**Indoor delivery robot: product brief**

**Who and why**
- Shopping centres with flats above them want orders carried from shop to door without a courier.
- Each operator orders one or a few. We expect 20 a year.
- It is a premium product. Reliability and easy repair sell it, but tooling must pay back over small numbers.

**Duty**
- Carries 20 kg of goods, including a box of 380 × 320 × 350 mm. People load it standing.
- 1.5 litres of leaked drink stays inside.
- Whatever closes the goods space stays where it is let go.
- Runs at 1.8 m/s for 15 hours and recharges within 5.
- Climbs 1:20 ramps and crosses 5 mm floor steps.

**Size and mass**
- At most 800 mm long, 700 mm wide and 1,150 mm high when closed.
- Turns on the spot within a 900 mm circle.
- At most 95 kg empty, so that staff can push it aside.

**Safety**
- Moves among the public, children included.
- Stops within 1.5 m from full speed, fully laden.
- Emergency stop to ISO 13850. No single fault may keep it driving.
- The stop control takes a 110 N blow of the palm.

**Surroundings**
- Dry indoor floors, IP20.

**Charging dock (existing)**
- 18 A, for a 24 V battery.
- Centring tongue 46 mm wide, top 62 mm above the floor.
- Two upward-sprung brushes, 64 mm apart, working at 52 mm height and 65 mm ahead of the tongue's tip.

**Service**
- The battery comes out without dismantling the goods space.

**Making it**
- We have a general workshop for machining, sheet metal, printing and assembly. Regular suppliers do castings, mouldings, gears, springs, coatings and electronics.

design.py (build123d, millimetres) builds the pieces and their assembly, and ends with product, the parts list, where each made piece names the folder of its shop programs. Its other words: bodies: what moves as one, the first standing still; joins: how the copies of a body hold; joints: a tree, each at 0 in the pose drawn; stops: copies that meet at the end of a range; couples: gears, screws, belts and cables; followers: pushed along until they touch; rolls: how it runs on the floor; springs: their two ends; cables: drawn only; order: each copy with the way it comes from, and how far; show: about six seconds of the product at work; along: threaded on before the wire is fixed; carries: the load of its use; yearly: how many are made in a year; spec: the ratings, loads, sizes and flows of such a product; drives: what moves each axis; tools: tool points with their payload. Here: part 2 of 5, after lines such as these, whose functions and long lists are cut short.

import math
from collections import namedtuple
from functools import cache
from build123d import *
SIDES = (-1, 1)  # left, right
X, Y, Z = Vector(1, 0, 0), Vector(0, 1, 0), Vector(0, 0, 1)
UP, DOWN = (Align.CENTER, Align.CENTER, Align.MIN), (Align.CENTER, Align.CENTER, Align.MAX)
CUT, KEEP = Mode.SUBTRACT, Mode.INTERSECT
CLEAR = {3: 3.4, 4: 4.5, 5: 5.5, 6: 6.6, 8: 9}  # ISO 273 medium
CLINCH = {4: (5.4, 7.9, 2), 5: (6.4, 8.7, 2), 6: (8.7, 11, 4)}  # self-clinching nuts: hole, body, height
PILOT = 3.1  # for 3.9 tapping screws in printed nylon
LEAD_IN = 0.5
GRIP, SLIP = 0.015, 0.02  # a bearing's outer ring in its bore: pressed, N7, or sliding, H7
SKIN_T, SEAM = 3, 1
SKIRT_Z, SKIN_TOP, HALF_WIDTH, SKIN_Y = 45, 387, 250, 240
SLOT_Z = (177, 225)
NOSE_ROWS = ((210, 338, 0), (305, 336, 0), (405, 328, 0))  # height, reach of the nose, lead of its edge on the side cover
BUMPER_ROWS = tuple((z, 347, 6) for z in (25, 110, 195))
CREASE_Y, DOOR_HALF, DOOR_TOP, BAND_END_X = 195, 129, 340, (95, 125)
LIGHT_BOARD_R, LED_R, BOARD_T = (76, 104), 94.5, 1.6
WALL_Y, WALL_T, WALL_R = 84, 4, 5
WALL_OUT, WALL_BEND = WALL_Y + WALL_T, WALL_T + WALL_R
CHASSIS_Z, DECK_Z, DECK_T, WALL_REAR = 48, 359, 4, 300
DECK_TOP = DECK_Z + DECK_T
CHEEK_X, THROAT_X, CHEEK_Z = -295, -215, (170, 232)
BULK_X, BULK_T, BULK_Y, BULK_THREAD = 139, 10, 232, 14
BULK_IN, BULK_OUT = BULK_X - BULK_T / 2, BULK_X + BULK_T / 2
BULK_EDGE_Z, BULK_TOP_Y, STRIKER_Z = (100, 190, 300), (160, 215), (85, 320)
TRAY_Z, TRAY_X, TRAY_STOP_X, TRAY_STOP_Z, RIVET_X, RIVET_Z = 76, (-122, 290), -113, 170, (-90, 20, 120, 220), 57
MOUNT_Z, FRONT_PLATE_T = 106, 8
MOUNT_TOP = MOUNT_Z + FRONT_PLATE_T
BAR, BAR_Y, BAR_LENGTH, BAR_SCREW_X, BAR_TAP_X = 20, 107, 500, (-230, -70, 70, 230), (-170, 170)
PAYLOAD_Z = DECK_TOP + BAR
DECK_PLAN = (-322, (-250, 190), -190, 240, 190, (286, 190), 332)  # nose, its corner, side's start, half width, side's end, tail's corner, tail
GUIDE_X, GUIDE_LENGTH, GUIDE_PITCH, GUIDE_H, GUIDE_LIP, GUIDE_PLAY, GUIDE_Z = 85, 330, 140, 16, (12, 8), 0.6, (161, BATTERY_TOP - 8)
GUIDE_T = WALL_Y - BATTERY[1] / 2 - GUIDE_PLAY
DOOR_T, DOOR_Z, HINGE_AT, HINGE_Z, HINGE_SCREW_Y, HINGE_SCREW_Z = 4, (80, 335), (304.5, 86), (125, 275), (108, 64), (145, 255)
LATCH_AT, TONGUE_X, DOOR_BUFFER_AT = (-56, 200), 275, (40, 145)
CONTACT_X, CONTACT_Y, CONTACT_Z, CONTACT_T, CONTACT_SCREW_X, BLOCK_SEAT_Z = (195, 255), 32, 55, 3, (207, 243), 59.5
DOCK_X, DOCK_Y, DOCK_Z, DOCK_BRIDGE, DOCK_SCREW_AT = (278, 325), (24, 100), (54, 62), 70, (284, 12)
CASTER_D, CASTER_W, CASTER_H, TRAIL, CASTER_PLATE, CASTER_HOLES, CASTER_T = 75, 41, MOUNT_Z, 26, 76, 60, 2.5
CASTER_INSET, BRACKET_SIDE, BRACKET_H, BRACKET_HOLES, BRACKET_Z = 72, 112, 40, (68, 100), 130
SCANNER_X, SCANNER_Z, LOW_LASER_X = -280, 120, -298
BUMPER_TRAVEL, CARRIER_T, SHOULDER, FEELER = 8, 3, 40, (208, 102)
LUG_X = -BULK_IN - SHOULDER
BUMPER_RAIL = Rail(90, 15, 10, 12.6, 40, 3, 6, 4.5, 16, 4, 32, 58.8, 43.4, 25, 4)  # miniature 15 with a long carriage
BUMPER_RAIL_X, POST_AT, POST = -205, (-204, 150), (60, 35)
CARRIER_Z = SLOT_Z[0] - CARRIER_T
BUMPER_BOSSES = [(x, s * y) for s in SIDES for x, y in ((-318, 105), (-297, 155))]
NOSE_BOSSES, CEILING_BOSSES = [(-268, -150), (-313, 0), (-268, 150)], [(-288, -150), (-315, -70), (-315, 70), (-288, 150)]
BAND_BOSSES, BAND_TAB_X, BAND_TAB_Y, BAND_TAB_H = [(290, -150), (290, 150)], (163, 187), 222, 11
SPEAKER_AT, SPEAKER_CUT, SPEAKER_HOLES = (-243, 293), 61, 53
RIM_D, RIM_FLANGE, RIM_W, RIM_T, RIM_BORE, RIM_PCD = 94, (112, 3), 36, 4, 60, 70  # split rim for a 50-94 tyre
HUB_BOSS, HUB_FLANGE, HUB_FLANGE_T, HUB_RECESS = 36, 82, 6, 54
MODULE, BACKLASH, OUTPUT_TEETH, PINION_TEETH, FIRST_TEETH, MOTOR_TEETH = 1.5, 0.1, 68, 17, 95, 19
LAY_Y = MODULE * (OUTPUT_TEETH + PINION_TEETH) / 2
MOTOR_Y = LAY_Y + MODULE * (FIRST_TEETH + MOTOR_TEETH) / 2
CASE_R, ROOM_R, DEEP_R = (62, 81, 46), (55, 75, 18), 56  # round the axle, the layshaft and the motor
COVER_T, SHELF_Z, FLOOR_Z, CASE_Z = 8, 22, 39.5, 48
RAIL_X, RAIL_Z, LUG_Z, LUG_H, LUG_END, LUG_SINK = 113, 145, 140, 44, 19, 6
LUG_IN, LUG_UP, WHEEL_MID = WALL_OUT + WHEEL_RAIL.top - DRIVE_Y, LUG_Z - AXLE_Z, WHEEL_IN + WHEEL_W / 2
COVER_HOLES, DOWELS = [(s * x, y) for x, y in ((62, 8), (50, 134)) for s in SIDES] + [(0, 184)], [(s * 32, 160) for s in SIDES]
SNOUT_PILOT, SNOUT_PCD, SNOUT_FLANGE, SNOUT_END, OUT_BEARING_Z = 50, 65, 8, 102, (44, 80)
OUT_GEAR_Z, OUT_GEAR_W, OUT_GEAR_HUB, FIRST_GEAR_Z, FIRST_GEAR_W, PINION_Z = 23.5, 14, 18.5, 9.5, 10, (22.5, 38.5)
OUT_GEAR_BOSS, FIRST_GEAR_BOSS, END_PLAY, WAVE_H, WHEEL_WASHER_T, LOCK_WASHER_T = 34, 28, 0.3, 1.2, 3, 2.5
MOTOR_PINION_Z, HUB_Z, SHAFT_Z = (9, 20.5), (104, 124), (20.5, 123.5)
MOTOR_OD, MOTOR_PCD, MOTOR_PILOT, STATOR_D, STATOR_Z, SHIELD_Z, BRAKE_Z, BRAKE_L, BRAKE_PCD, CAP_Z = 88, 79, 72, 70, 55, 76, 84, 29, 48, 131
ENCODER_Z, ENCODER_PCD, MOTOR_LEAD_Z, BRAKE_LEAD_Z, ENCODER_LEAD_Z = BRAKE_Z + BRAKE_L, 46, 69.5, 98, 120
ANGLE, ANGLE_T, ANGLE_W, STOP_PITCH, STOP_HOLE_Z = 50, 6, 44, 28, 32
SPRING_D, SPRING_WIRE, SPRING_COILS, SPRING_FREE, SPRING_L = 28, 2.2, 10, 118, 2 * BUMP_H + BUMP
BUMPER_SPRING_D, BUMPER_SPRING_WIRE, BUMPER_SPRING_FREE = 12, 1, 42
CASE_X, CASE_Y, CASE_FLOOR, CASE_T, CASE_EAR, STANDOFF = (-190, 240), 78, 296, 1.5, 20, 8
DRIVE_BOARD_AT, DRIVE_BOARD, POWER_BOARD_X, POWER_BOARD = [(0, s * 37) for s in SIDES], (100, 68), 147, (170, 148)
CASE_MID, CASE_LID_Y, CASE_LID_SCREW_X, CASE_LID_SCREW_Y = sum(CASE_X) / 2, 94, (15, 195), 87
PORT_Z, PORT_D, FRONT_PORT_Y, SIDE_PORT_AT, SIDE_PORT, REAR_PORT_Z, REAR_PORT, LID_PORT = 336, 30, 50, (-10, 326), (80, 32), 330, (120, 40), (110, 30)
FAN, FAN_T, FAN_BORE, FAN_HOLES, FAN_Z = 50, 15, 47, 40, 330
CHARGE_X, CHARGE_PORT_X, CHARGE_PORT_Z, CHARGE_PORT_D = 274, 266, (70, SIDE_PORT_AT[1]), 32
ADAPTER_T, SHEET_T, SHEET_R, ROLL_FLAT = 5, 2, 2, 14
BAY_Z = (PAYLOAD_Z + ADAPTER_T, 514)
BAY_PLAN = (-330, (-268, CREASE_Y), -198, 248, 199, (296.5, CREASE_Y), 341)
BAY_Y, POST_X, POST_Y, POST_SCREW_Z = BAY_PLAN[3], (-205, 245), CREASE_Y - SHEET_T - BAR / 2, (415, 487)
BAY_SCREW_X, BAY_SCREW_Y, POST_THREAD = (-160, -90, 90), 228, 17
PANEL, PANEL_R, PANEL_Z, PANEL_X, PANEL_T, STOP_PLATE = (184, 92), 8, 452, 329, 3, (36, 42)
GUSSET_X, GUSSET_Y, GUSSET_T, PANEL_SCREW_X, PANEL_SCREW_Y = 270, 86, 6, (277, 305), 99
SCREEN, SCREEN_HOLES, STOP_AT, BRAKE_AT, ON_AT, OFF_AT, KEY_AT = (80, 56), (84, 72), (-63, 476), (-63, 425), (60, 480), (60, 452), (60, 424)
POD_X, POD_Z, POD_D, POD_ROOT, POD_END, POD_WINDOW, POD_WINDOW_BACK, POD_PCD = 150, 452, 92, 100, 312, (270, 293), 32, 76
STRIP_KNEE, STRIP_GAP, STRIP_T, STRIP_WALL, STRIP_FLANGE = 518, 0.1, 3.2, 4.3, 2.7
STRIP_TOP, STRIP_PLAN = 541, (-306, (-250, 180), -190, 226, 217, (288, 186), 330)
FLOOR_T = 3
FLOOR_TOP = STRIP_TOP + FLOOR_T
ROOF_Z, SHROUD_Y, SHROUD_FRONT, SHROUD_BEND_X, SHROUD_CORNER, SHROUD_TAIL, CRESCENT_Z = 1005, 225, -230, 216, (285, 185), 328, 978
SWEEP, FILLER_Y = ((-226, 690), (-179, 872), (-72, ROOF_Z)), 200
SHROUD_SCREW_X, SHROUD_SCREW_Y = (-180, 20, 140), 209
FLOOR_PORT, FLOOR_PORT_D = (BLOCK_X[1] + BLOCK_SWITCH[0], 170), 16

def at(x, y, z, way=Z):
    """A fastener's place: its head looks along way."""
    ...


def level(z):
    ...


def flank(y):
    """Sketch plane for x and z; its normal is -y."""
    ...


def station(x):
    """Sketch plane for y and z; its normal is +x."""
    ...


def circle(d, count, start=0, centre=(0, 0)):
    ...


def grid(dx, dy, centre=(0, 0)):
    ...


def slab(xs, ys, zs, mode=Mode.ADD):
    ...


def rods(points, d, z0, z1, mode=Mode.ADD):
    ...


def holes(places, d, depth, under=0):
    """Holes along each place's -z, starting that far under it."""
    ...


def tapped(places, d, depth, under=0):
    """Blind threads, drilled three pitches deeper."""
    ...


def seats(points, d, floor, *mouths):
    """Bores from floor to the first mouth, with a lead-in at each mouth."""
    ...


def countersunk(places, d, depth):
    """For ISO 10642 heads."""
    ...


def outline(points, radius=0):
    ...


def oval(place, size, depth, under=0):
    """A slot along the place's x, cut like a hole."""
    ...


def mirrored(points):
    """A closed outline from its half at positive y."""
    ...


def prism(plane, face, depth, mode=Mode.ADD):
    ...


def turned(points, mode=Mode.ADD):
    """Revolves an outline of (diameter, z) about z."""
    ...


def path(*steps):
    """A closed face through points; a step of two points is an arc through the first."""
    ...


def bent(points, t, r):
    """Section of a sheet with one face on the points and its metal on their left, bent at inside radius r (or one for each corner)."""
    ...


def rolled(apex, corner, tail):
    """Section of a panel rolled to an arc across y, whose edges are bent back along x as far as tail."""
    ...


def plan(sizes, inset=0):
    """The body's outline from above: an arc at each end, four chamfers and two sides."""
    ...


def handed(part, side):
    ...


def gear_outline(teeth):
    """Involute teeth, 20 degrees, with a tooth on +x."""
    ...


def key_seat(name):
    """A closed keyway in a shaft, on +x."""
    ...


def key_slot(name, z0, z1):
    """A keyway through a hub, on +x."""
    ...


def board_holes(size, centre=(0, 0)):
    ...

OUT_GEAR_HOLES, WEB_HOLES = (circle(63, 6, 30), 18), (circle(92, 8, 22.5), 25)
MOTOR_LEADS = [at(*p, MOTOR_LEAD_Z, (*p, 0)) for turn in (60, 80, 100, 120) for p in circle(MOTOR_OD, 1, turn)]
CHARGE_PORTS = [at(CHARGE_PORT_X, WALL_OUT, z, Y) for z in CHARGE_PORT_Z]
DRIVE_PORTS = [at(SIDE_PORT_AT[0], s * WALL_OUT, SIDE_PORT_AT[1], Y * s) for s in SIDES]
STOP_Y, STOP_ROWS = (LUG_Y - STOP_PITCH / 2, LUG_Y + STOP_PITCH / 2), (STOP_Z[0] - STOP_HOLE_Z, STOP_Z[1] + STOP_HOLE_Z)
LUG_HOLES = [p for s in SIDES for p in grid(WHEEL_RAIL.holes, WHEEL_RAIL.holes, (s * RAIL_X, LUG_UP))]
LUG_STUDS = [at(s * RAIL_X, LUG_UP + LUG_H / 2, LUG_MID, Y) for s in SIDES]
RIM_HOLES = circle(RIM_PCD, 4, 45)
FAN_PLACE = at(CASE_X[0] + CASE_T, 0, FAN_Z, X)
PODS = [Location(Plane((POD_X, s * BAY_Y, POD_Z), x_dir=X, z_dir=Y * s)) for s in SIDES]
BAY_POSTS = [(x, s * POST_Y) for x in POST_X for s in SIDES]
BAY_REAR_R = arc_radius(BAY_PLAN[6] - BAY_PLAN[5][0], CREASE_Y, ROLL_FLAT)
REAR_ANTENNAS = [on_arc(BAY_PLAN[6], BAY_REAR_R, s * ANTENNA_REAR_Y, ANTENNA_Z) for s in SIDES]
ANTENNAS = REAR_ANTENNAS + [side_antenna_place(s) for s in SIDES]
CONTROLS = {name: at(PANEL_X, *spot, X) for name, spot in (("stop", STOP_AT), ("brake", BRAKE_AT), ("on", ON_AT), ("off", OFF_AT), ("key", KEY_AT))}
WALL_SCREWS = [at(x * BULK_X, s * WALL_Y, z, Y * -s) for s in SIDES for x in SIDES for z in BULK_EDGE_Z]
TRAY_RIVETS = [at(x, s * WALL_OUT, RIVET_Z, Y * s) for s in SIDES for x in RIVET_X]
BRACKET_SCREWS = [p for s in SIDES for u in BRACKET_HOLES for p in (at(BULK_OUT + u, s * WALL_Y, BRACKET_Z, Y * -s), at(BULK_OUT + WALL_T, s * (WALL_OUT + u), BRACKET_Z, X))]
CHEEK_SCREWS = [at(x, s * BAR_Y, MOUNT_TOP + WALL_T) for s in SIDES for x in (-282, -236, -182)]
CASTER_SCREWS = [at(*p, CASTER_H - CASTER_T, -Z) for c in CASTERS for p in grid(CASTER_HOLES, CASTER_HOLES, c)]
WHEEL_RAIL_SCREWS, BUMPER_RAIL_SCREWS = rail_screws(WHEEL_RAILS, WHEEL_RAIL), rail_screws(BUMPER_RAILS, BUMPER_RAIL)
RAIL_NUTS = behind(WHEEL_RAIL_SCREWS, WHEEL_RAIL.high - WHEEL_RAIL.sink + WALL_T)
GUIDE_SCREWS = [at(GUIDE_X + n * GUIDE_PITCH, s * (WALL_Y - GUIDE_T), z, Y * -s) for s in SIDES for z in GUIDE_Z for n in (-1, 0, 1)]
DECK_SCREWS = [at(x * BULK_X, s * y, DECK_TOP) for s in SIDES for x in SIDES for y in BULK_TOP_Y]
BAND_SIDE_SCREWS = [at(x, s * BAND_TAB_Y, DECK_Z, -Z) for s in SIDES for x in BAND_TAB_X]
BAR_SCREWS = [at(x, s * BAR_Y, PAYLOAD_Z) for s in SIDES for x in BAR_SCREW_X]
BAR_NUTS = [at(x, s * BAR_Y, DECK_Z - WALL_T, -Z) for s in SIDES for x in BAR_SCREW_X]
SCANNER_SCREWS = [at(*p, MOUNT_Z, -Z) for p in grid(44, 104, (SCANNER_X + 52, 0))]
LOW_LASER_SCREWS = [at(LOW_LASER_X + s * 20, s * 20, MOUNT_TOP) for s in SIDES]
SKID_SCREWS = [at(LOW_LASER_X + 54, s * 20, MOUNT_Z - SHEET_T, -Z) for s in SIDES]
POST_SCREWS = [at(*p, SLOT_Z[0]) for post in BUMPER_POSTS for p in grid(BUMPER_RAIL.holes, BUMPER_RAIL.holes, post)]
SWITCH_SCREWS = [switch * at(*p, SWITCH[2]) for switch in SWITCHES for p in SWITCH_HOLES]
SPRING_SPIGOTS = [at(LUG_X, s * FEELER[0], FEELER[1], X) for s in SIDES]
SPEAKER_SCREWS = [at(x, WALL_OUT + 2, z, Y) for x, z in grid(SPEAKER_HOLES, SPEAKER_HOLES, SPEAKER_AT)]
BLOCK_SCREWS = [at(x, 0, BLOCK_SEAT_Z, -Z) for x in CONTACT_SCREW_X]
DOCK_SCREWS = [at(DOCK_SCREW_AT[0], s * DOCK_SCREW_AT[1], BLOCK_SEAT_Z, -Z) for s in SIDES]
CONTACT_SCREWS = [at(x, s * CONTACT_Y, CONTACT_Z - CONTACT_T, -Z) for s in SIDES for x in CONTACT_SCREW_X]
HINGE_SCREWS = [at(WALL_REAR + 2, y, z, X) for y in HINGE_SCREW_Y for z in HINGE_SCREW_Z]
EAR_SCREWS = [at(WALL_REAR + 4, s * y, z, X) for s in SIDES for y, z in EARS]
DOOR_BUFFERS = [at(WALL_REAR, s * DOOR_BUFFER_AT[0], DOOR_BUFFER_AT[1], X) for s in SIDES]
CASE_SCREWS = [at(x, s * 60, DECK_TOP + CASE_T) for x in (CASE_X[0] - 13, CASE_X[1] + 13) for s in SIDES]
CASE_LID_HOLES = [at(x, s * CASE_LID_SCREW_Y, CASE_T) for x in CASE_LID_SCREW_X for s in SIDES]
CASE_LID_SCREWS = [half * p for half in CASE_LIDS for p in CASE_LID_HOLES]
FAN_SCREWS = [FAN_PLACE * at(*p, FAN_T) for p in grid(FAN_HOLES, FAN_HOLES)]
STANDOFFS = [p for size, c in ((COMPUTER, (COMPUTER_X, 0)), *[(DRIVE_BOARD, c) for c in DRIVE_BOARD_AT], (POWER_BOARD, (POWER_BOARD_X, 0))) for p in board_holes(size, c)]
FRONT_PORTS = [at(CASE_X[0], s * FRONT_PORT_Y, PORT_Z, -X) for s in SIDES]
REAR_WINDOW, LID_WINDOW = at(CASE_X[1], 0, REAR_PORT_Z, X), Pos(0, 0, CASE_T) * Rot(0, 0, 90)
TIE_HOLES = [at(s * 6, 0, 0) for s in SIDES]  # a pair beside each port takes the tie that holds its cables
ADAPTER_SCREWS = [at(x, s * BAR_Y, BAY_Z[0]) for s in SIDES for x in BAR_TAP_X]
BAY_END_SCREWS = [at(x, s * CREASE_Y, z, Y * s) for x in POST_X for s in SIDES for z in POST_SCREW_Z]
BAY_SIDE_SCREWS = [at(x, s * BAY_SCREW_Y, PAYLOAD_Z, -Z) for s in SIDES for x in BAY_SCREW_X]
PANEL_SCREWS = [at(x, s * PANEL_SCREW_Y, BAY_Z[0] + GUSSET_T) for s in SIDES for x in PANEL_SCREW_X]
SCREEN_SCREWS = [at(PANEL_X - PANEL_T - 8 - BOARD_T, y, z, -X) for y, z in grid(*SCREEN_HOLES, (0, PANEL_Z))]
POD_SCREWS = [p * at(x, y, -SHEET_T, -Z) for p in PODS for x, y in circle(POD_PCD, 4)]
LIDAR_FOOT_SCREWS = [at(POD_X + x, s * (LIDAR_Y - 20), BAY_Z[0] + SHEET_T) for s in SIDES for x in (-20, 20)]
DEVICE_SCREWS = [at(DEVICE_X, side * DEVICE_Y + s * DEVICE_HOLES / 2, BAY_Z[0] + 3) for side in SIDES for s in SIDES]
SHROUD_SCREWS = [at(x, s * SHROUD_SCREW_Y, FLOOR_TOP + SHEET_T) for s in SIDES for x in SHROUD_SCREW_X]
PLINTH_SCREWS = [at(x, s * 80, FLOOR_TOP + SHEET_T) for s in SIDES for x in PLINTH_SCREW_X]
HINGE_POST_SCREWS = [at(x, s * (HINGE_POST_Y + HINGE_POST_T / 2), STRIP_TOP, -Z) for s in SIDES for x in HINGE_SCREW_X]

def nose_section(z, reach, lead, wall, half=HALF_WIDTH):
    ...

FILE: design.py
# ======== Chassis
def make_side_wall(side):
    top, rear, foot, back = DECK_Z - WALL_BEND, WALL_REAR - WALL_BEND, MOUNT_TOP + WALL_BEND, -BULK_OUT - 12
    with BuildPart() as part:
        prism(flank(WALL_OUT), outline([(back, CHASSIS_Z), (rear, CHASSIS_Z), (rear, top), (CHEEK_X + 5, top), (CHEEK_X + 5, CHEEK_Z[1]), (THROAT_X, CHEEK_Z[1]), (THROAT_X, CHEEK_Z[0]),
                                        (CHEEK_X, CHEEK_Z[0]), (CHEEK_X, foot), (back - 10, foot), (back - 10, foot + 4), (back, foot + 4)]), WALL_T)
        prism(station(CHEEK_X + 5), bent([(BAR_Y + 18, DECK_Z), (WALL_Y, DECK_Z), (WALL_Y, top - 5)], WALL_T, WALL_R), rear - CHEEK_X - 20)
        prism(station(CHEEK_X), bent([(WALL_Y, foot + 3), (WALL_Y, MOUNT_TOP), (BAR_Y + 15, MOUNT_TOP)], WALL_T, WALL_R), back - 10 - CHEEK_X)
        prism(level(TRAY_Z), bent([(rear - 5, WALL_Y), (WALL_REAR, WALL_Y), (WALL_REAR, DOOR_HALF - 1)], WALL_T, WALL_R), DOOR_Z[1] - TRAY_Z)
        holes(WALL_SCREWS[6:], CLEAR[5], WALL_T)
        holes(TRAY_RIVETS[4:], 4.9, WALL_T)
        holes(BRACKET_SCREWS[4::2] + CHEEK_SCREWS[3:], CLEAR[6], WALL_T)
        holes(BAR_NUTS[4:], CLINCH[6][0], WALL_T)
        holes(EAR_SCREWS[2:], CLINCH[5][0], WALL_T, 4)
        holes(RAIL_NUTS[6:], CLINCH[4][0], WALL_T)
        holes(GUIDE_SCREWS[6:], 4, WALL_T, GUIDE_T)
        oval(DRIVE_PORTS[1], SIDE_PORT, WALL_T)
        if side > 0:
            holes(CHARGE_PORTS, CHARGE_PORT_D, WALL_T)
            holes([at(SPEAKER_AT[0], WALL_OUT, SPEAKER_AT[1], Y)], SPEAKER_CUT, WALL_T)
            holes(SPEAKER_SCREWS, 3, WALL_T, 2)
            holes(HINGE_SCREWS[:2], 4, WALL_T, 2)
        else:
            slab((TONGUE_X - 4, TONGUE_X + 3.5), (WALL_Y, WALL_OUT), (LATCH_AT[1] - 32, LATCH_AT[1] + 32), CUT)
    return handed(part.part, side)


def make_battery_tray():
    with BuildPart() as part:
        prism(station(TRAY_X[0]), bent([(WALL_Y, CHASSIS_Z), (WALL_Y, TRAY_Z), (-WALL_Y, TRAY_Z), (-WALL_Y, CHASSIS_Z)], WALL_T, WALL_R), TRAY_X[1] - TRAY_X[0])
        slab((TRAY_X[0], TRAY_STOP_X + 8), (-45, 45), (CHASSIS_Z, TRAY_Z), CUT)
        prism(flank(40), bent([(TRAY_STOP_X + 12, TRAY_Z), (TRAY_STOP_X, TRAY_Z), (TRAY_STOP_X, TRAY_STOP_Z)], WALL_T, WALL_R), 80)  # the battery's stop; a pack turned round meets it with its handle, and the door stays open
        holes(TRAY_RIVETS, 4.9, WALL_T, WALL_T)
        slab((CHARGE_PORT_X - 24, TRAY_X[1]), (WALL_Y - WALL_BEND - 1, WALL_Y), (CHASSIS_Z, TRAY_Z), CUT)  # the charging leads' way
        holes(BLOCK_SCREWS + DOCK_SCREWS, 3, 20)
    return part.part


def make_battery_guide(lip):  # holds the pack at its side and, with a lip, from above
    half, under, (reach, thick) = GUIDE_LENGTH / 2, GUIDE_H / 2 + GUIDE_PLAY, GUIDE_LIP
    with BuildPart() as part:
        prism(flank(GUIDE_H / 2), outline([(-half, 0), (half, 0), (half, 2), (half - 15, GUIDE_T), (15 - half, GUIDE_T), (-half, 2)]), GUIDE_H + lip * thick / 2)
        if lip:
            prism(level(0), outline([(-half, -under - thick), (half, -under - thick), (half, -under - 3), (half - 15, -under), (15 - half, -under), (-half, -under - 3)]), GUIDE_T + reach)
        countersunk([at(n * GUIDE_PITCH, 0, GUIDE_T) for n in (-1, 0, 1)], 4, GUIDE_T)
    return part.part


BULK_EDGE_HOLES = [at(0, WALL_OUT, z, -Y) for z in BULK_EDGE_Z] + [at(0, BULK_Y, z, Y) for z in STRIKER_Z] + [at(0, y, DECK_Z) for y in BULK_TOP_Y]
BULK_FACE_HOLES, BULK_FACE_THREADS = [(y, z) for y in STOP_Y for z in STOP_ROWS], [(WALL_OUT + u, BRACKET_Z) for u in BRACKET_HOLES]


def make_bulkhead():
    with BuildPart() as part:
        with BuildSketch(station(-BULK_T / 2)):
            add(outline([(WALL_OUT, CHASSIS_Z), (BULK_Y, CHASSIS_Z), (BULK_Y, DECK_Z), (BAR_Y + 22, DECK_Z), (BAR_Y + 22, DECK_Z - 11), (WALL_OUT, DECK_Z - 11)], 2))
            for spot, size in (((160, 307), (96, 46)), ((174, 88), (40, 48))):
                with Locations(spot):
                    RectangleRounded(*size, 10, mode=CUT)
            with Locations(*BULK_FACE_HOLES):
                Circle(CLEAR[6] / 2, mode=CUT)
            with Locations(*BULK_FACE_THREADS):
                Circle(3, mode=CUT)  # M6
            with Locations(FEELER):
                Circle(CLEAR[8] / 2, mode=CUT)
        extrude(amount=BULK_T)
        tapped(BULK_EDGE_HOLES, 5, BULK_THREAD)
    return part.part


def make_front_plate():
    with BuildPart() as part:
        prism(level(MOUNT_Z), outline(mirrored([(-326, 34), (-302, 50), (-298, 116), (-262, 168), (-BULK_OUT - 15, 168)]), 6), FRONT_PLATE_T)
        for places, d in ((CHEEK_SCREWS + CASTER_SCREWS[:8], 6), (SCANNER_SCREWS, CLEAR[5]), (LOW_LASER_SCREWS, CLEAR[3]), (SKID_SCREWS, 4), (BUMPER_RAIL_SCREWS + SWITCH_SCREWS, 3)):
            holes(places, d, 40)
    return part.part


def make_caster_bracket():
    with BuildPart() as part:
        slab((WALL_BEND, BRACKET_SIDE), (WALL_BEND, BRACKET_SIDE), (0, WALL_T))
        section = bent([(0, BRACKET_H), (0, 0), (WALL_BEND + 5, 0)], WALL_T, WALL_R)
        prism(station(WALL_BEND + 4), section, BRACKET_SIDE - WALL_BEND - 4)
        prism(flank(BRACKET_SIDE), section, BRACKET_SIDE - WALL_BEND - 4)
        rods(grid(CASTER_HOLES, CASTER_HOLES, (CASTER_INSET, CASTER_INSET)), CLEAR[6], 0, WALL_T, CUT)
        holes([p for u in BRACKET_HOLES for p in (at(u, 0, BRACKET_Z - MOUNT_Z, -Y), at(0, u, BRACKET_Z - MOUNT_Z, -X))], CLEAR[6], WALL_T)
    return part.part


def make_deck():
    with BuildPart() as part:
        prism(level(DECK_Z), plan(DECK_PLAN), DECK_T)
        with BuildSketch(level(DECK_Z)):
            with Locations((CASE_MID, 0)):
                RectangleRounded(CASE_X[1] - CASE_X[0] + 10, 2 * CASE_Y + 7, 3)
            with Locations((320, 0)):
                RectangleRounded(80, 250, 6)  # room for the sonars
            with Locations(*[(0, s * 178) for s in SIDES]):
                RectangleRounded(220, 76, 15)
        extrude(amount=DECK_T, mode=CUT)
        holes(DECK_SCREWS, CLEAR[5], DECK_T)
        holes(BAR_SCREWS, CLEAR[6], 30)
        rods(NOSE_BOSSES + BAND_BOSSES, CLEAR[4], DECK_Z, DECK_TOP, CUT)
        holes(BAND_SIDE_SCREWS, CLEAR[4], DECK_T)
        holes(CASE_SCREWS + CASE_LID_SCREWS, 4, 10)
        holes(BAY_SIDE_SCREWS, 11, DECK_T, DECK_Z - PAYLOAD_Z)  # screw and key pass through
    return part.part


def make_load_bar():
    with BuildPart() as part:
        Box(BAR_LENGTH, BAR, BAR, align=DOWN)
        countersunk([at(x, 0, 0) for x in BAR_SCREW_X], 6, BAR)
        holes([at(x, 0, 0) for x in BAR_TAP_X], 6, BAR)
    return part.part


def make_battery_door():
    with BuildPart() as part:
        prism(station(WALL_REAR), outline([(3 - WALL_Y, DOOR_Z[0]), (WALL_Y - 3, DOOR_Z[0]), (WALL_Y - 3, DOOR_Z[1]), (3 - WALL_Y, DOOR_Z[1])], 4), -DOOR_T)
        holes(HINGE_SCREWS[2:], 4, DOOR_T, 2)
        holes([at(WALL_REAR, *LATCH_AT, X)], 16.2, DOOR_T)
        holes(DOOR_BUFFERS, CLEAR[6], DOOR_T)
    return part.part


def make_contact_block():
    with BuildPart() as part:
        prism(flank(52), outline([(CONTACT_X[0], CONTACT_Z), (CONTACT_X[1], CONTACT_Z), (CONTACT_X[1], TRAY_Z - WALL_T), (CONTACT_X[0] - 8, TRAY_Z - WALL_T)], 1), 104)
        holes(BLOCK_SCREWS, CLEAR[3], 20)
        holes(BLOCK_SCREWS, 7, 8, -8)
        holes(CONTACT_SCREWS, 4, 7, CONTACT_T)  # for heat-set inserts
    return part.part


def make_charging_contact():  # its screws are sunk, so that the dock's brushes meet a flat face
    with BuildPart() as part:
        prism(level(0), outline(mirrored([(CONTACT_X[0], 15), (CONTACT_X[1], 15), (CONTACT_X[1] + 8, 6), (CHARGE_X, 6)]), 2), CONTACT_T)
        countersunk([at(x, 0, 0, -Z) for x in CONTACT_SCREW_X], 3, CONTACT_T)
        rods([(CHARGE_X - 6, 0)], 4, 0, CONTACT_T, CUT)  # the lead is soldered in
    return part.part


def make_dock_guide():
    """Two shoes in the door cover's notch, which centre the robot on the dock's tongue."""
    (x0, x1), (y0, y1), heel = DOCK_X, DOCK_Y, WALL_REAR - WALL_T
    with BuildPart() as part:
        for s in SIDES:
            shoe = [(x0, y0), (heel, y0), (x1, y0 + 16), (x1, y1), (heel, y1), (heel, DOCK_BRIDGE), (x0, DOCK_BRIDGE)]
            prism(level(DOCK_Z[0]), outline([(x, s * y) for x, y in shoe], 4), DOCK_Z[1] - DOCK_Z[0])
        slab((x0, TRAY_X[1]), (-DOCK_BRIDGE, DOCK_BRIDGE), (BLOCK_SEAT_Z, TRAY_Z - WALL_T))
        holes(DOCK_SCREWS, CLEAR[3], 20)
    return part.part


def make_laser_skid():
    x, foot = LOW_LASER_X + 34, SKIRT_Z - 7
    with BuildPart() as part:
        prism(flank(34), bent([(x + 32, MOUNT_Z), (x, MOUNT_Z), (x, foot + SHEET_T), (LOW_LASER_X - 28, foot + SHEET_T)], SHEET_T, SHEET_R), 68)
        holes(SKID_SCREWS, CLEAR[4], SHEET_T)
    return part.part


def slot_plate(z, reach, lead, back):
    """Outline of the plates over and under the scanner's slot."""
    return nose_section(z, reach, lead, SKIN_T + 1.2, SKIN_Y - 3) & outline(mirrored([(-360, 245), (back, 245)]))


def make_bumper_carrier():
    back, (y, _) = -BULK_OUT - BUMPER_TRAVEL, FEELER  # its rear edge stops on the bulkheads
    with BuildPart() as part:
        prism(level(CARRIER_Z), slot_plate(SLOT_Z[0] - 4, *BUMPER_ROWS[0][1:], back), CARRIER_T)
        with BuildSketch(level(CARRIER_Z)):
            with Locations((SCANNER_X - BUMPER_TRAVEL + 100, 0)):
                SlotCenterToCenter(200, 84)  # 2 mm clear of the scanner's head
            with Locations((THROAT_X - BUMPER_TRAVEL + 47, 0)):
                RectangleRounded(100, 2 * WALL_OUT + 8, 4)
            with Locations(*BUMPER_BOSSES):
                Circle(CLEAR[4] / 2)
        extrude(amount=CARRIER_T, mode=CUT)
        for s in SIDES:  # spring lugs
            slab((LUG_X - 10, back), (s * y - 18, s * y + 18), (CARRIER_Z, SLOT_Z[0]), CUT)
            prism(flank(s * y + 14), bent([(LUG_X, FEELER[1] - 11), (LUG_X, SLOT_Z[0]), (LUG_X - 14, SLOT_Z[0])], CARRIER_T, 4), 28)
        holes(SPRING_SPIGOTS, 6.2, CARRIER_T)
        holes(POST_SCREWS, CLEAR[3], CARRIER_T)
    return part.part


def make_slot_ceiling():
    with BuildPart() as part:
        prism(level(SLOT_Z[1]), slot_plate(SLOT_Z[1] + 3, NOSE_ROWS[0][1] - 0.5, 0, -BULK_OUT - 2), CARRIER_T)
        with BuildSketch(level(SLOT_Z[1])):
            with Locations((THROAT_X + 48, 0)):
                RectangleRounded(100, 2 * WALL_OUT + 6, 4)
            with Locations(*CEILING_BOSSES):
                Circle(CLEAR[4] / 2)
            with Locations((SPEAKER_AT[0], 122)):  # lets the loudspeaker out
                with GridLocations(12, 0, 5, 1):
                    SlotOverall(40, 6, rotation=90)
        extrude(amount=CARRIER_T, mode=CUT)
    return part.part


def make_bumper_post():  # stands on a carriage, carries the bumper and holds its switch pressed
    with BuildPart() as part:
        Box(*POST, CARRIER_Z - MOUNT_TOP - BUMPER_RAIL.top, align=UP)
        with GridLocations(BUMPER_RAIL.holes, BUMPER_RAIL.holes, 2, 2):
            Hole(CLEAR[3] / 2)
    return part.part


def coil(d, wire, length):
    with BuildPart() as part:
        turned([(d - 2 * wire, 0), (d, 0), (d, length), (d - 2 * wire, length)])
    return part.part


def make_bumper_spring():
    return coil(BUMPER_SPRING_D, BUMPER_SPRING_WIRE, -BULK_OUT - LUG_X)


def make_suspension_spring():
    return coil(SPRING_D, SPRING_WIRE, SPRING_L)


# ======== Controller
def make_controller_case():
    (x0, x1), bend, top = CASE_X, 2 * CASE_T, DECK_TOP - 0.5
    with BuildPart() as part:
        prism(station(x0 + bend + 1), bent([(-CASE_Y, top), (-CASE_Y, CASE_FLOOR), (CASE_Y, CASE_FLOOR), (CASE_Y, top)], CASE_T, CASE_T), x1 - x0 - 2 * bend - 2)
        prism(flank(CASE_Y - bend - 1), bent([(x0 - CASE_EAR, DECK_TOP), (x0, DECK_TOP), (x0, CASE_FLOOR), (x1, CASE_FLOOR), (x1, DECK_TOP), (x1 + CASE_EAR, DECK_TOP)], CASE_T, CASE_T), 2 * (CASE_Y - bend - 1))
        with BuildSketch(flank(0)) as notches:  # open at the top: the drives' leads are laid in
            with Locations((SIDE_PORT_AT[0], top)):
                RectangleRounded(SIDE_PORT[0] + 4, 2 * (top - SIDE_PORT_AT[1]) + SIDE_PORT[1], 8)
        extrude(notches.sketch, CASE_Y, both=True, mode=CUT)
        holes(CASE_SCREWS, CLEAR[4], CASE_T)
        holes(FRONT_PORTS, PORT_D, CASE_T)
        holes([Pos(0, 0, -PORT_D / 2 - 10) * p * hole for p in FRONT_PORTS for hole in TIE_HOLES], 5, CASE_T)
        holes([FAN_PLACE], FAN_BORE, CASE_T)
        holes(FAN_SCREWS, CLINCH[4][0], CASE_T, FAN_T)
        oval(REAR_WINDOW, REAR_PORT, CASE_T)  # lets the air out; the fuses stand behind it, in reach through the battery door
        rods(STANDOFFS, 4.2, CASE_FLOOR, CASE_FLOOR + CASE_T, CUT)
    return part.part


def make_controller_lid():  # one of two halves, which part round the upper body's cables and come out through a side of the bay
    with BuildPart() as part:
        prism(level(0), outline(mirrored([(0.2, CASE_LID_Y), (CASE_X[1] - CASE_MID - 2, CASE_LID_Y)]), 3), CASE_T)
        oval(LID_WINDOW, LID_PORT, CASE_T)
        holes(CASE_LID_HOLES, CLEAR[4], CASE_T)
        holes([Pos(LID_PORT[1], s * 25) * LID_WINDOW * hole for s in SIDES for hole in TIE_HOLES], 5, CASE_T)
    return part.part


def bare_board(size):
    with BuildPart() as part:
        Box(*size, BOARD_T, align=UP)
        rods(board_holes(size), 3.2, 0, BOARD_T, CUT)
    return part.part


def make_drive_board():
    return bare_board(DRIVE_BOARD)


def make_power_board():
    return bare_board(POWER_BOARD)


# ======== Drive unit, all
def case_outline():
    """Tangents round the axle, the layshaft and the motor."""
    ys, right = (0, LAY_Y, MOTOR_Y), []
    for k in (0, 1):
        sin = (CASE_R[k] - CASE_R[k + 1]) / (ys[k + 1] - ys[k])
        right += [(CASE_R[j] * math.sqrt(1 - sin**2), ys[j] + CASE_R[j] * sin) for j in (k, k + 1)]
    a, b, c, d = right
    e, f, g, h = [(-x, y) for x, y in reversed(right)]
    return path(a, b, ((CASE_R[1], LAY_Y), c), d, ((0, MOTOR_Y + CASE_R[2]), e), f, ((-CASE_R[1], LAY_Y), g), h, ((0, -CASE_R[0]), a))


def case_shape():
    with BuildSketch() as sketch:
        add(case_outline())
        with Locations((0, LUG_UP)):
            RectangleRounded(2 * (RAIL_X + LUG_END), LUG_H, 2)
        for amount in (10, -10):  # rounds the inside corners
            offset(amount=amount)
    return sketch.face()


def room_shape(radii):
    with BuildSketch() as sketch:
        for y, r in zip((0, LAY_Y, MOTOR_Y), radii):
            with Locations((0, y)):
                Circle(r)
    return sketch.face()


def make_gear_case():  # greased for life, and closed on flange sealant
    with BuildPart() as part:
        prism(level(COVER_T), case_shape(), CASE_Z - COVER_T)
        prism(level(COVER_T), room_shape(ROOM_R), SHELF_Z - COVER_T, CUT)
        prism(level(SHELF_Z), room_shape((ROOM_R[0], DEEP_R)), FLOOR_Z - SHELF_Z, CUT)
        seats([(0, 0)], SNOUT_PILOT, FLOOR_Z, CASE_Z)
        seats([(0, LAY_Y)], 22 + SLIP, FLOOR_Z + 6, FLOOR_Z)  # bearing 6900, which passes the output gear's teeth on its way in
        rods([(0, LAY_Y)], 18, FLOOR_Z, FLOOR_Z + 6.5, CUT)
        rods([(0, MOTOR_Y)], 20, SHELF_Z, CASE_Z, CUT)
        seats([(0, MOTOR_Y)], 24 - GRIP, CASE_Z - 8, CASE_Z - 2)  # bearing 6901
        seats([(0, MOTOR_Y)], MOTOR_PILOT, CASE_Z - 2, CASE_Z)
        for s in SIDES:  # each lug lies on a carriage
            slab((s * (RAIL_X - LUG_END), s * (RAIL_X + LUG_END)), (LUG_UP - LUG_H, LUG_UP + LUG_H), (COVER_T, LUG_IN), CUT)
        rods(LUG_HOLES, CLEAR[4], LUG_IN, CASE_Z, CUT)
        rods(LUG_HOLES, 8, CASE_Z - LUG_SINK, CASE_Z, CUT)
        rods(circle(SNOUT_PCD, 4, 45), 5, FLOOR_Z, CASE_Z, CUT)
        tapped([at(*p, CASE_Z) for p in circle(MOTOR_PCD, 4, 45, (0, MOTOR_Y))], 4, 11)
        tapped([at(*p, COVER_T, -Z) for p in COVER_HOLES], 5, 10)
        seats(DOWELS, 4.98, COVER_T + 8, COVER_T)
        rods(DOWELS, 4.8, COVER_T, COVER_T + 9, CUT)
        tapped(LUG_STUDS, 6, 8)
    return part.part


def make_gear_cover():
    with BuildPart() as part:
        prism(level(0), case_outline(), COVER_T)
        seats([(0, LAY_Y)], 24 + SLIP, COVER_T - 6, COVER_T)  # bearing 6901, with the layshaft's end play behind it
        rods([(0, LAY_Y)], 20, COVER_T - 6.5, COVER_T, CUT)
        rods(COVER_HOLES, CLEAR[5], 0, COVER_T, CUT)
        seats(DOWELS, 5.05, 0, COVER_T)
    return part.part


def make_output_housing():
    low, flange, (first, second), seat = OUT_BEARING_Z[0] - 2, CASE_Z + SNOUT_FLANGE, OUT_BEARING_Z, 42 - GRIP
    with BuildPart() as part:  # bored for two 6004 bearings and a 25 x 42 seal
        turned([(43, low), (SNOUT_PILOT - 1, low), (SNOUT_PILOT - 0.04, low + 0.5), (SNOUT_PILOT - 0.04, CASE_Z), (78, CASE_Z), (78, flange), (52, flange), (52, SNOUT_END - 1), (50, SNOUT_END),
                (43, SNOUT_END), (seat, SNOUT_END - 1), (seat, second), (37, second), (37, first + 12), (seat, first + 12), (seat, low + 0.5)])
        rods(circle(SNOUT_PCD, 4, 45), CLEAR[5], CASE_Z, flange, CUT)
    return part.part


def make_output_shaft():
    (low, top), collar, groove = SHAFT_Z, OUT_BEARING_Z[1] + 12, OUT_GEAR_Z - 1.3
    with BuildPart() as part:
        turned([(0, low), (19, low), (20, low + 0.5), (20, groove), (19, groove), (19, OUT_GEAR_Z), (20, OUT_GEAR_Z), (20, collar), (25, collar), (25, HUB_Z[0] - 1), (24, HUB_Z[0]),
                (19.98, HUB_Z[0]), (19.98, top - 0.5), (19, top), (0, top)])  # groove to DIN 471
        key_seat("gear")
        key_seat("wheel")
        tapped([at(0, 0, top)], 8, 17)
    return part.part


def make_output_gear():
    with BuildPart() as part:
        prism(level(0), gear_outline(OUTPUT_TEETH), OUT_GEAR_W)
        rods([(0, 0)], OUT_GEAR_BOSS, 0, OUT_GEAR_HUB)
        seats([(0, 0)], 20.02, 0, OUT_GEAR_HUB, 0)
        key_slot("gear", 0, OUT_GEAR_HUB)
        rods(*OUT_GEAR_HOLES, 0, OUT_GEAR_W, CUT)
    return part.part


def make_pinion_shaft():  # both bearings are pressed up to its shoulders on the bench
    low, top = COVER_T - 5.8, FLOOR_Z + 5.8
    with BuildPart() as part:
        turned([(0, low), (11, low), (12, low + 0.5), (12, COVER_T + END_PLAY), (13.4, COVER_T + END_PLAY), (14.02, COVER_T + 1.2), (14.02, PINION_Z[0]), (13, PINION_Z[0]), (13, FLOOR_Z), (10.005, FLOOR_Z),
                (10.005, top - 0.5), (9, top), (0, top)])
        prism(level(PINION_Z[0]), gear_outline(PINION_TEETH), PINION_Z[1] - PINION_Z[0])
        key_seat("first")
    return part.part


def make_first_gear():
    hub = PINION_Z[0] - FIRST_GEAR_Z
    with BuildPart() as part:
        prism(level(0), gear_outline(FIRST_TEETH), FIRST_GEAR_W)
        rods([(0, 0)], FIRST_GEAR_BOSS, 0, hub)
        seats([(0, 0)], 14, 0, hub, 0)
        key_slot("first", 0, hub)
        rods(*WEB_HOLES, 0, FIRST_GEAR_W, CUT)
    return part.part


def make_motor_pinion():
    width = MOTOR_PINION_Z[1] - MOTOR_PINION_Z[0]
    with BuildPart() as part:
        prism(level(0), gear_outline(MOTOR_TEETH), width)
        seats([(0, 0)], 10, 0, width, 0)
        key_slot("pinion", 0, width)
    return part.part


def make_rotor_shaft():
    (low, neck), seat, rear, top = MOTOR_PINION_Z, STATOR_Z - 2, BRAKE_Z - 9, ENCODER_LEAD_Z + 3
    with BuildPart() as part:
        turned([(0, low), (9, low), (10.02, low + 0.5), (10.02, neck), (12, neck), (12, CASE_Z - 2), (15, CASE_Z - 2), (15, seat - 3), (43, seat - 3), (43, seat), (39.97, seat), (39.97, seat + 13.5),
                (39, seat + 14), (13, seat + 14), (13, rear), (10.005, rear), (10.005, rear + 5.5), (9, rear + 6), (7.98, rear + 6), (7.98, top - 0.5), (7, top), (0, top)])
        key_seat("pinion")
        key_seat("brake")
    return part.part


def make_motor_housing():
    with BuildPart() as part:
        turned([(STATOR_D - 2, CASE_Z - 1.8), (MOTOR_PILOT - 0.8, CASE_Z - 1.8), (MOTOR_PILOT - 0.04, CASE_Z - 1.4), (MOTOR_PILOT - 0.04, CASE_Z), (MOTOR_OD, CASE_Z), (MOTOR_OD, SHIELD_Z),
                (STATOR_D + 1, SHIELD_Z), (STATOR_D + 0.05, SHIELD_Z - 0.5), (STATOR_D + 0.05, STATOR_Z), (STATOR_D - 2, STATOR_Z)])
        rods(circle(MOTOR_PCD, 4, 45), CLEAR[4], CASE_Z, SHIELD_Z, CUT)
        holes(MOTOR_LEADS, 8, 12)
    return part.part


def make_end_shield():
    low, floor, seat = SHIELD_Z - 2, BRAKE_Z - 3 + WAVE_H, 22.03  # bearing 6900 slides in its seat, and a wave washer preloads it
    with BuildPart() as part:  # steel: the brake's disc rubs on its face
        turned([(23, low), (STATOR_D - 1, low), (STATOR_D, low + 0.5), (STATOR_D, SHIELD_Z), (MOTOR_OD, SHIELD_Z), (MOTOR_OD, BRAKE_Z), (17.5, BRAKE_Z), (17.5, floor), (seat, floor), (seat, low + 0.5)])
        rods(circle(MOTOR_PCD, 4, 45), CLEAR[4], SHIELD_Z, BRAKE_Z, CUT)
        rods(circle(BRAKE_PCD, 3, 270) + circle(MOTOR_PCD, 2), 3, low, BRAKE_Z, CUT)
    return part.part


def make_motor_cap():
    with BuildPart() as part:
        with BuildSketch(level(BRAKE_Z)):
            SlotOverall(MOTOR_OD, 14)
        extrude(amount=3)
        turned([(0, BRAKE_Z), (70, BRAKE_Z), (70, CAP_Z - 3), (64, CAP_Z), (0, CAP_Z)])
        turned([(0, BRAKE_Z), (66, BRAKE_Z), (66, CAP_Z - 4), (62, CAP_Z - 2), (0, CAP_Z - 2)], CUT)
        rods(circle(MOTOR_PCD, 2), CLEAR[3], BRAKE_Z, BRAKE_Z + 3, CUT)
        holes([at(0, 36, z, Y) for z in (BRAKE_LEAD_Z, ENCODER_LEAD_Z)], 7, 5)
    return part.part


def make_wheel_hub():
    (low, top), pilot, seat = HUB_Z, RIM_BORE - 0.1, WHEEL_MID + RIM_T
    with BuildPart() as part:
        turned([(HUB_RECESS, WHEEL_MID - RIM_T), (pilot - 1, WHEEL_MID - RIM_T), (pilot, WHEEL_MID - RIM_T + LEAD_IN), (pilot, seat), (HUB_FLANGE, seat), (HUB_FLANGE, seat + HUB_FLANGE_T),
                (HUB_BOSS, seat + HUB_FLANGE_T), (HUB_BOSS, top), (21, top), (20, top - LEAD_IN), (20, low + LEAD_IN), (21, low), (HUB_RECESS, low)])
        key_slot("wheel", *HUB_Z)
        rods(RIM_HOLES, CLEAR[5], seat, top, CUT)
    return part.part


def make_wheel_rim():
    """One half of the split rim, from the face where the halves meet."""
    (flange, thick), bead, inside = RIM_FLANGE, RIM_W / 2, RIM_D - 2 * RIM_T
    with BuildPart() as part:
        turned([(RIM_BORE, 0), (RIM_D - 2, 0), (RIM_D, 1), (RIM_D, bead), (flange - 2, bead), (flange, bead + 1), (flange, bead + thick), (inside, bead + thick), (inside, RIM_T), (RIM_BORE, RIM_T)])
        rods(RIM_HOLES, CLEAR[5], 0, RIM_T, CUT)
    return part.part


STOP_HOLES = [at(0, s * STOP_PITCH / 2, STOP_HOLE_Z, -X) for s in SIDES] + [at(BULK_IN - RAIL_X, 0, 0, -Z)]


def make_stop_bracket():
    with BuildPart() as part:
        prism(flank(ANGLE_W / 2), outline([(0, 0), (0, ANGLE), (ANGLE_T, ANGLE), (ANGLE_T, ANGLE_T), (ANGLE, ANGLE_T), (ANGLE, 0)]), ANGLE_W)
        holes(STOP_HOLES, 6, ANGLE_T)
    return part.part

# ======== Equipment bay
def make_adapter_plate():
    with BuildPart() as part:
        prism(level(PAYLOAD_Z), plan(DECK_PLAN), ADAPTER_T)
        with BuildSketch(level(PAYLOAD_Z)):
            with Locations((CASE_MID, 0)):  # the controller's lid lifts out through it
                RectangleRounded(CASE_X[1] - CASE_X[0] + 2 * CASE_EAR + 6, 2 * CASE_LID_Y + 4, 7)
            with Locations(*[(-20, s * 168) for s in SIDES]):
                RectangleRounded(260, 76, 20)
        extrude(amount=ADAPTER_T, mode=CUT)
        holes(ADAPTER_SCREWS, CLEAR[6], ADAPTER_T)
        rods(BAY_POSTS, CLEAR[6], PAYLOAD_Z, BAY_Z[0], CUT)
        holes(BAY_SIDE_SCREWS, CLEAR[5], ADAPTER_T)
        rods(NOSE_BOSSES + BAND_BOSSES, 8, PAYLOAD_Z, BAY_Z[0], CUT)  # a driver reaches the covers' screws
        holes(PANEL_SCREWS + LIDAR_FOOT_SCREWS + DEVICE_SCREWS, 4, 12)
    return part.part


def make_bay_post():
    high = STRIP_TOP - BAY_Z[0]
    with BuildPart() as part:
        Box(BAR, BAR, high, align=UP)
        tapped([at(0, 0, 0, -Z), at(0, 0, high)], 6, POST_THREAD)
        holes([at(0, BAR / 2, z - BAY_Z[0], Y) for z in POST_SCREW_Z], 4, BAR)
    return part.part


def make_bay_front():
    with BuildPart() as part:
        prism(level(BAY_Z[0]), rolled(BAY_PLAN[0], BAY_PLAN[1], POST_X[0] + BAR / 2), BAY_Z[1] - BAY_Z[0])
        holes(BAY_END_SCREWS[:4], CLEAR[4], SHEET_T)
    return part.part


def make_bay_rear():
    axis = BAY_PLAN[6] - BAY_REAR_R
    with BuildPart() as part:
        prism(level(BAY_Z[0]), rolled(BAY_PLAN[6], BAY_PLAN[5], POST_X[1] - BAR / 2), BAY_Z[1] - BAY_Z[0])
        holes(BAY_END_SCREWS[4:], CLEAR[4], SHEET_T)
        holes(REAR_ANTENNAS, 6.5, 4, -1)
        for x in (PANEL_X - 9, PANEL_X + 15):  # the panel's window, square to the sheet
            with BuildSketch(station(x)):
                with Locations((0, PANEL_Z)):
                    RectangleRounded(PANEL[0] * (x - axis) / (PANEL_X - axis), PANEL[1], PANEL_R)
        loft(ruled=True, mode=CUT)
    return part.part


def make_bay_side(side):
    _, front, start, y, end, back, _ = BAY_PLAN
    (z0, z1), bend = BAY_Z, SHEET_T + SHEET_R
    tips = [Vector(tip) + (Vector(x, y) - Vector(tip)).normalized() * 4.5 for tip, x in ((back, end), (front, start))]
    with BuildPart() as part:
        prism(level(z0), bent([tips[0], (end, y), (start, y), tips[1]], SHEET_T, SHEET_R), z1 - z0)
        for zs in ((z0, z0 + bend + 1), (z1 - bend - 1, z1)):
            slab((start + 4, end - 4), (y - 3, y), zs, CUT)
        prism(station(start + 6), bent([(BAY_SCREW_Y - 8, z0), (y, z0), (y, z1), (y - 16, z1)], SHEET_T, SHEET_R), end - start - 12)  # flanges
        holes(BAY_SIDE_SCREWS[3:], CLINCH[5][0], SHEET_T, ADAPTER_T)
        holes([PODS[1]], 54, SHEET_T)
        holes(POD_SCREWS[4:], CLEAR[4], SHEET_T)
        holes([ANTENNAS[3]], 6.5, SHEET_T)
    return handed(part.part, side)


def make_panel_housing():
    back, foot, top = PANEL_X - PANEL_T, BAY_Z[0], PANEL_Z + PANEL[1] / 2
    with BuildPart() as part:
        with BuildSketch(station(back)):
            with Locations((0, PANEL_Z)):
                RectangleRounded(PANEL[0] + 8, PANEL[1] + 8, PANEL_R + 4)
        extrude(amount=20)
        for s in SIDES:  # gussets and feet take a blow on the stop button to the adapter plate
            prism(flank(s * (GUSSET_Y + GUSSET_T / 2) + GUSSET_T / 2), outline([(GUSSET_X, foot), (back + 1, foot), (back + 1, top), (back - GUSSET_T, top), (GUSSET_X, foot + 2 * GUSSET_T)]), GUSSET_T)
            slab((GUSSET_X, back - 10), (s * GUSSET_Y, s * (PANEL_SCREW_Y + 7)), (foot, foot + GUSSET_T))
        for z in (PANEL_Z - PANEL[1] / 2, top):  # ribs from gusset to gusset
            slab((back - 14, back + 1), (-GUSSET_Y - 1, GUSSET_Y + 1), (z - 2, z + 2))
        with BuildSketch(station(PANEL_X)):
            with Locations((0, PANEL_Z)):
                RectangleRounded(*PANEL, PANEL_R)
        extrude(amount=20, mode=CUT)
        rods([(BAY_PLAN[6] - BAY_REAR_R, 0)], 2 * (BAY_REAR_R - SHEET_T - 0.4), BAY_Z[0], BAY_Z[1], KEEP)
        slab((back, PANEL_X), (-SCREEN[0] / 2, SCREEN[0] / 2), (PANEL_Z - SCREEN[1] / 2, PANEL_Z + SCREEN[1] / 2), CUT)
        with Locations(*[p * Pos(0, 0, -BOARD_T) for p in SCREEN_SCREWS]):
            Cylinder(4, 8, align=DOWN)
        holes(SCREEN_SCREWS, 2.3, 9.3, BOARD_T)
        for name, place in CONTROLS.items():
            holes([place], 22.5 if name == "stop" else 16.4, PANEL_T)
        holes(PANEL_SCREWS, CLEAR[4], GUSSET_T)
    return part.part


def make_laser_guard():
    high, (low, top) = POD_END - BAY_Y, [y - BAY_Y for y in POD_WINDOW]
    with BuildPart() as part:
        turned([(54, 0), (POD_ROOT, 0), (POD_ROOT, 1.5), (POD_D + 2, 5), (POD_D, 10), (POD_D, high - 8), (POD_D - 3, high - 3), (POD_D - 12, high), (0, high), (0, high - 4), (POD_D - 14, high - 4), (POD_D - 8, high - 10), (POD_D - 8, 14), (54, 14)])
        with BuildSketch(Plane.XZ):  # the scanner looks out up, down and ahead
            with Locations((POD_WINDOW_BACK - POD_D / 2 - 4, (low + top) / 2)):
                SlotOverall(POD_D + 8, top - low)
        extrude(amount=POD_D, both=True, mode=CUT)
        rods(circle(POD_PCD, 4), PILOT, 0, 12.5, CUT)
    return part.part


def make_laser_bracket():
    with BuildPart() as part:
        prism(station(-32), bent([(-30, 0), (0, 0), (0, POD_Z - BAY_Z[0] + 30)], SHEET_T, SHEET_R), 64)
        holes([at(s * 20, -20, SHEET_T) for s in SIDES], CLEAR[4], SHEET_T)
        holes([at(x, 0, z, Y) for x, z in grid(40, 40, (0, POD_Z - BAY_Z[0]))], CLEAR[3], SHEET_T)
    return part.part


def strip_body():
    """A short upright skirt, and a slope up to the cargo floor."""
    with BuildPart() as part:
        skirt = [level(z) * plan(BAY_PLAN, inset) for z, inset in ((BAY_Z[1], 0), (STRIP_KNEE - 1, 0.15), (STRIP_KNEE + 1, 1))]
        loft([*skirt, level(STRIP_TOP - STRIP_GAP) * plan(STRIP_PLAN)], ruled=True)
    return part.part


def strip_room(more=1):
    """The room in the light strip, carried on below its foot; set back at the top, so that the flatter nose has the same wall as the tail."""
    with BuildPart() as part:
        loft([level(BAY_Z[1] - more) * plan(BAY_PLAN, SKIN_T - more / 20), level(STRIP_KNEE - 1.1) * plan(BAY_PLAN, SKIN_T + 0.15), level(STRIP_TOP) * Pos(0.55, 0) * plan(STRIP_PLAN, STRIP_WALL)], ruled=True)
        split(bisect_by=level(STRIP_TOP - STRIP_FLANGE), keep=Keep.BOTTOM)
    return part.part


def strip_opening():
    face = plan(STRIP_PLAN, 9)
    return face.fillet_2d(10, face.vertices())


def make_light_strip():
    with BuildPart() as part:
        add(strip_body())
        fillet(part.edges().group_by(Axis.Z)[-1], 3.5)
        add(strip_room(), mode=CUT)
        split(bisect_by=level(BAY_Z[1] + STRIP_GAP), keep=Keep.TOP)
        prism(level(STRIP_TOP), strip_opening(), -SKIN_T, CUT)
    return part.part


# ======== Cargo section
def make_cargo_floor():
    with BuildPart() as part:
        with BuildSketch(level(STRIP_TOP)):
            add(plan(STRIP_PLAN, 1.5))
            with Locations((SHROUD_FRONT + 30, 0)):
                RectangleRounded(60, 2 * (STRIP_PLAN[3] - 1.5), 3)
            with Locations(FLOOR_PORT):
                Circle(FLOOR_PORT_D / 2, mode=CUT)  # the lid switch's lead
        extrude(amount=FLOOR_T)
        rods(BAY_POSTS, CLEAR[6], STRIP_TOP, FLOOR_TOP, CUT)
        holes(SHROUD_SCREWS + PLINTH_SCREWS, CLINCH[5][0], 8)
        holes(HINGE_POST_SCREWS, CLEAR[5], FLOOR_T)
    return part.part


def make_shroud_side(side):
    bend, (a, b, c) = SHEET_T + SHEET_R, SWEEP
    tip = Vector(SHROUD_CORNER) + (Vector(SHROUD_BEND_X, SHROUD_Y) - Vector(SHROUD_CORNER)).normalized() * 4
    with BuildPart() as part:
        prism(level(FLOOR_TOP), bent([tip, (SHROUD_BEND_X, SHROUD_Y), (SHROUD_FRONT, SHROUD_Y), (SHROUD_FRONT, FILLER_Y)], SHEET_T, SHEET_R), ROOF_Z - FLOOR_TOP)
        prism(flank(SHROUD_Y), path(a, (b, c), (SHROUD_FRONT - 1, ROOF_Z), (SHROUD_FRONT - 1, a[1])), 30, CUT)
        prism(station(SHROUD_FRONT), outline([(SHROUD_Y - bend, a[1]), (FILLER_Y, a[1]), (FILLER_Y, a[1] - 14)]), SHEET_T, CUT)
        slab((SHROUD_SCREW_X[0] - 22, SHROUD_SCREW_X[2] + 22), (SHROUD_Y - 3, SHROUD_Y), (FLOOR_TOP, FLOOR_TOP + bend + 1), CUT)
        prism(station(SHROUD_SCREW_X[0] - 20), bent([(FILLER_Y + 1, FLOOR_TOP), (SHROUD_Y, FLOOR_TOP), (SHROUD_Y, FLOOR_TOP + 10)], SHEET_T, SHEET_R), SHROUD_SCREW_X[2] - SHROUD_SCREW_X[0] + 40)  # foot
        holes(SHROUD_SCREWS[3:], CLEAR[5], SHEET_T)
    return handed(part.part, side)
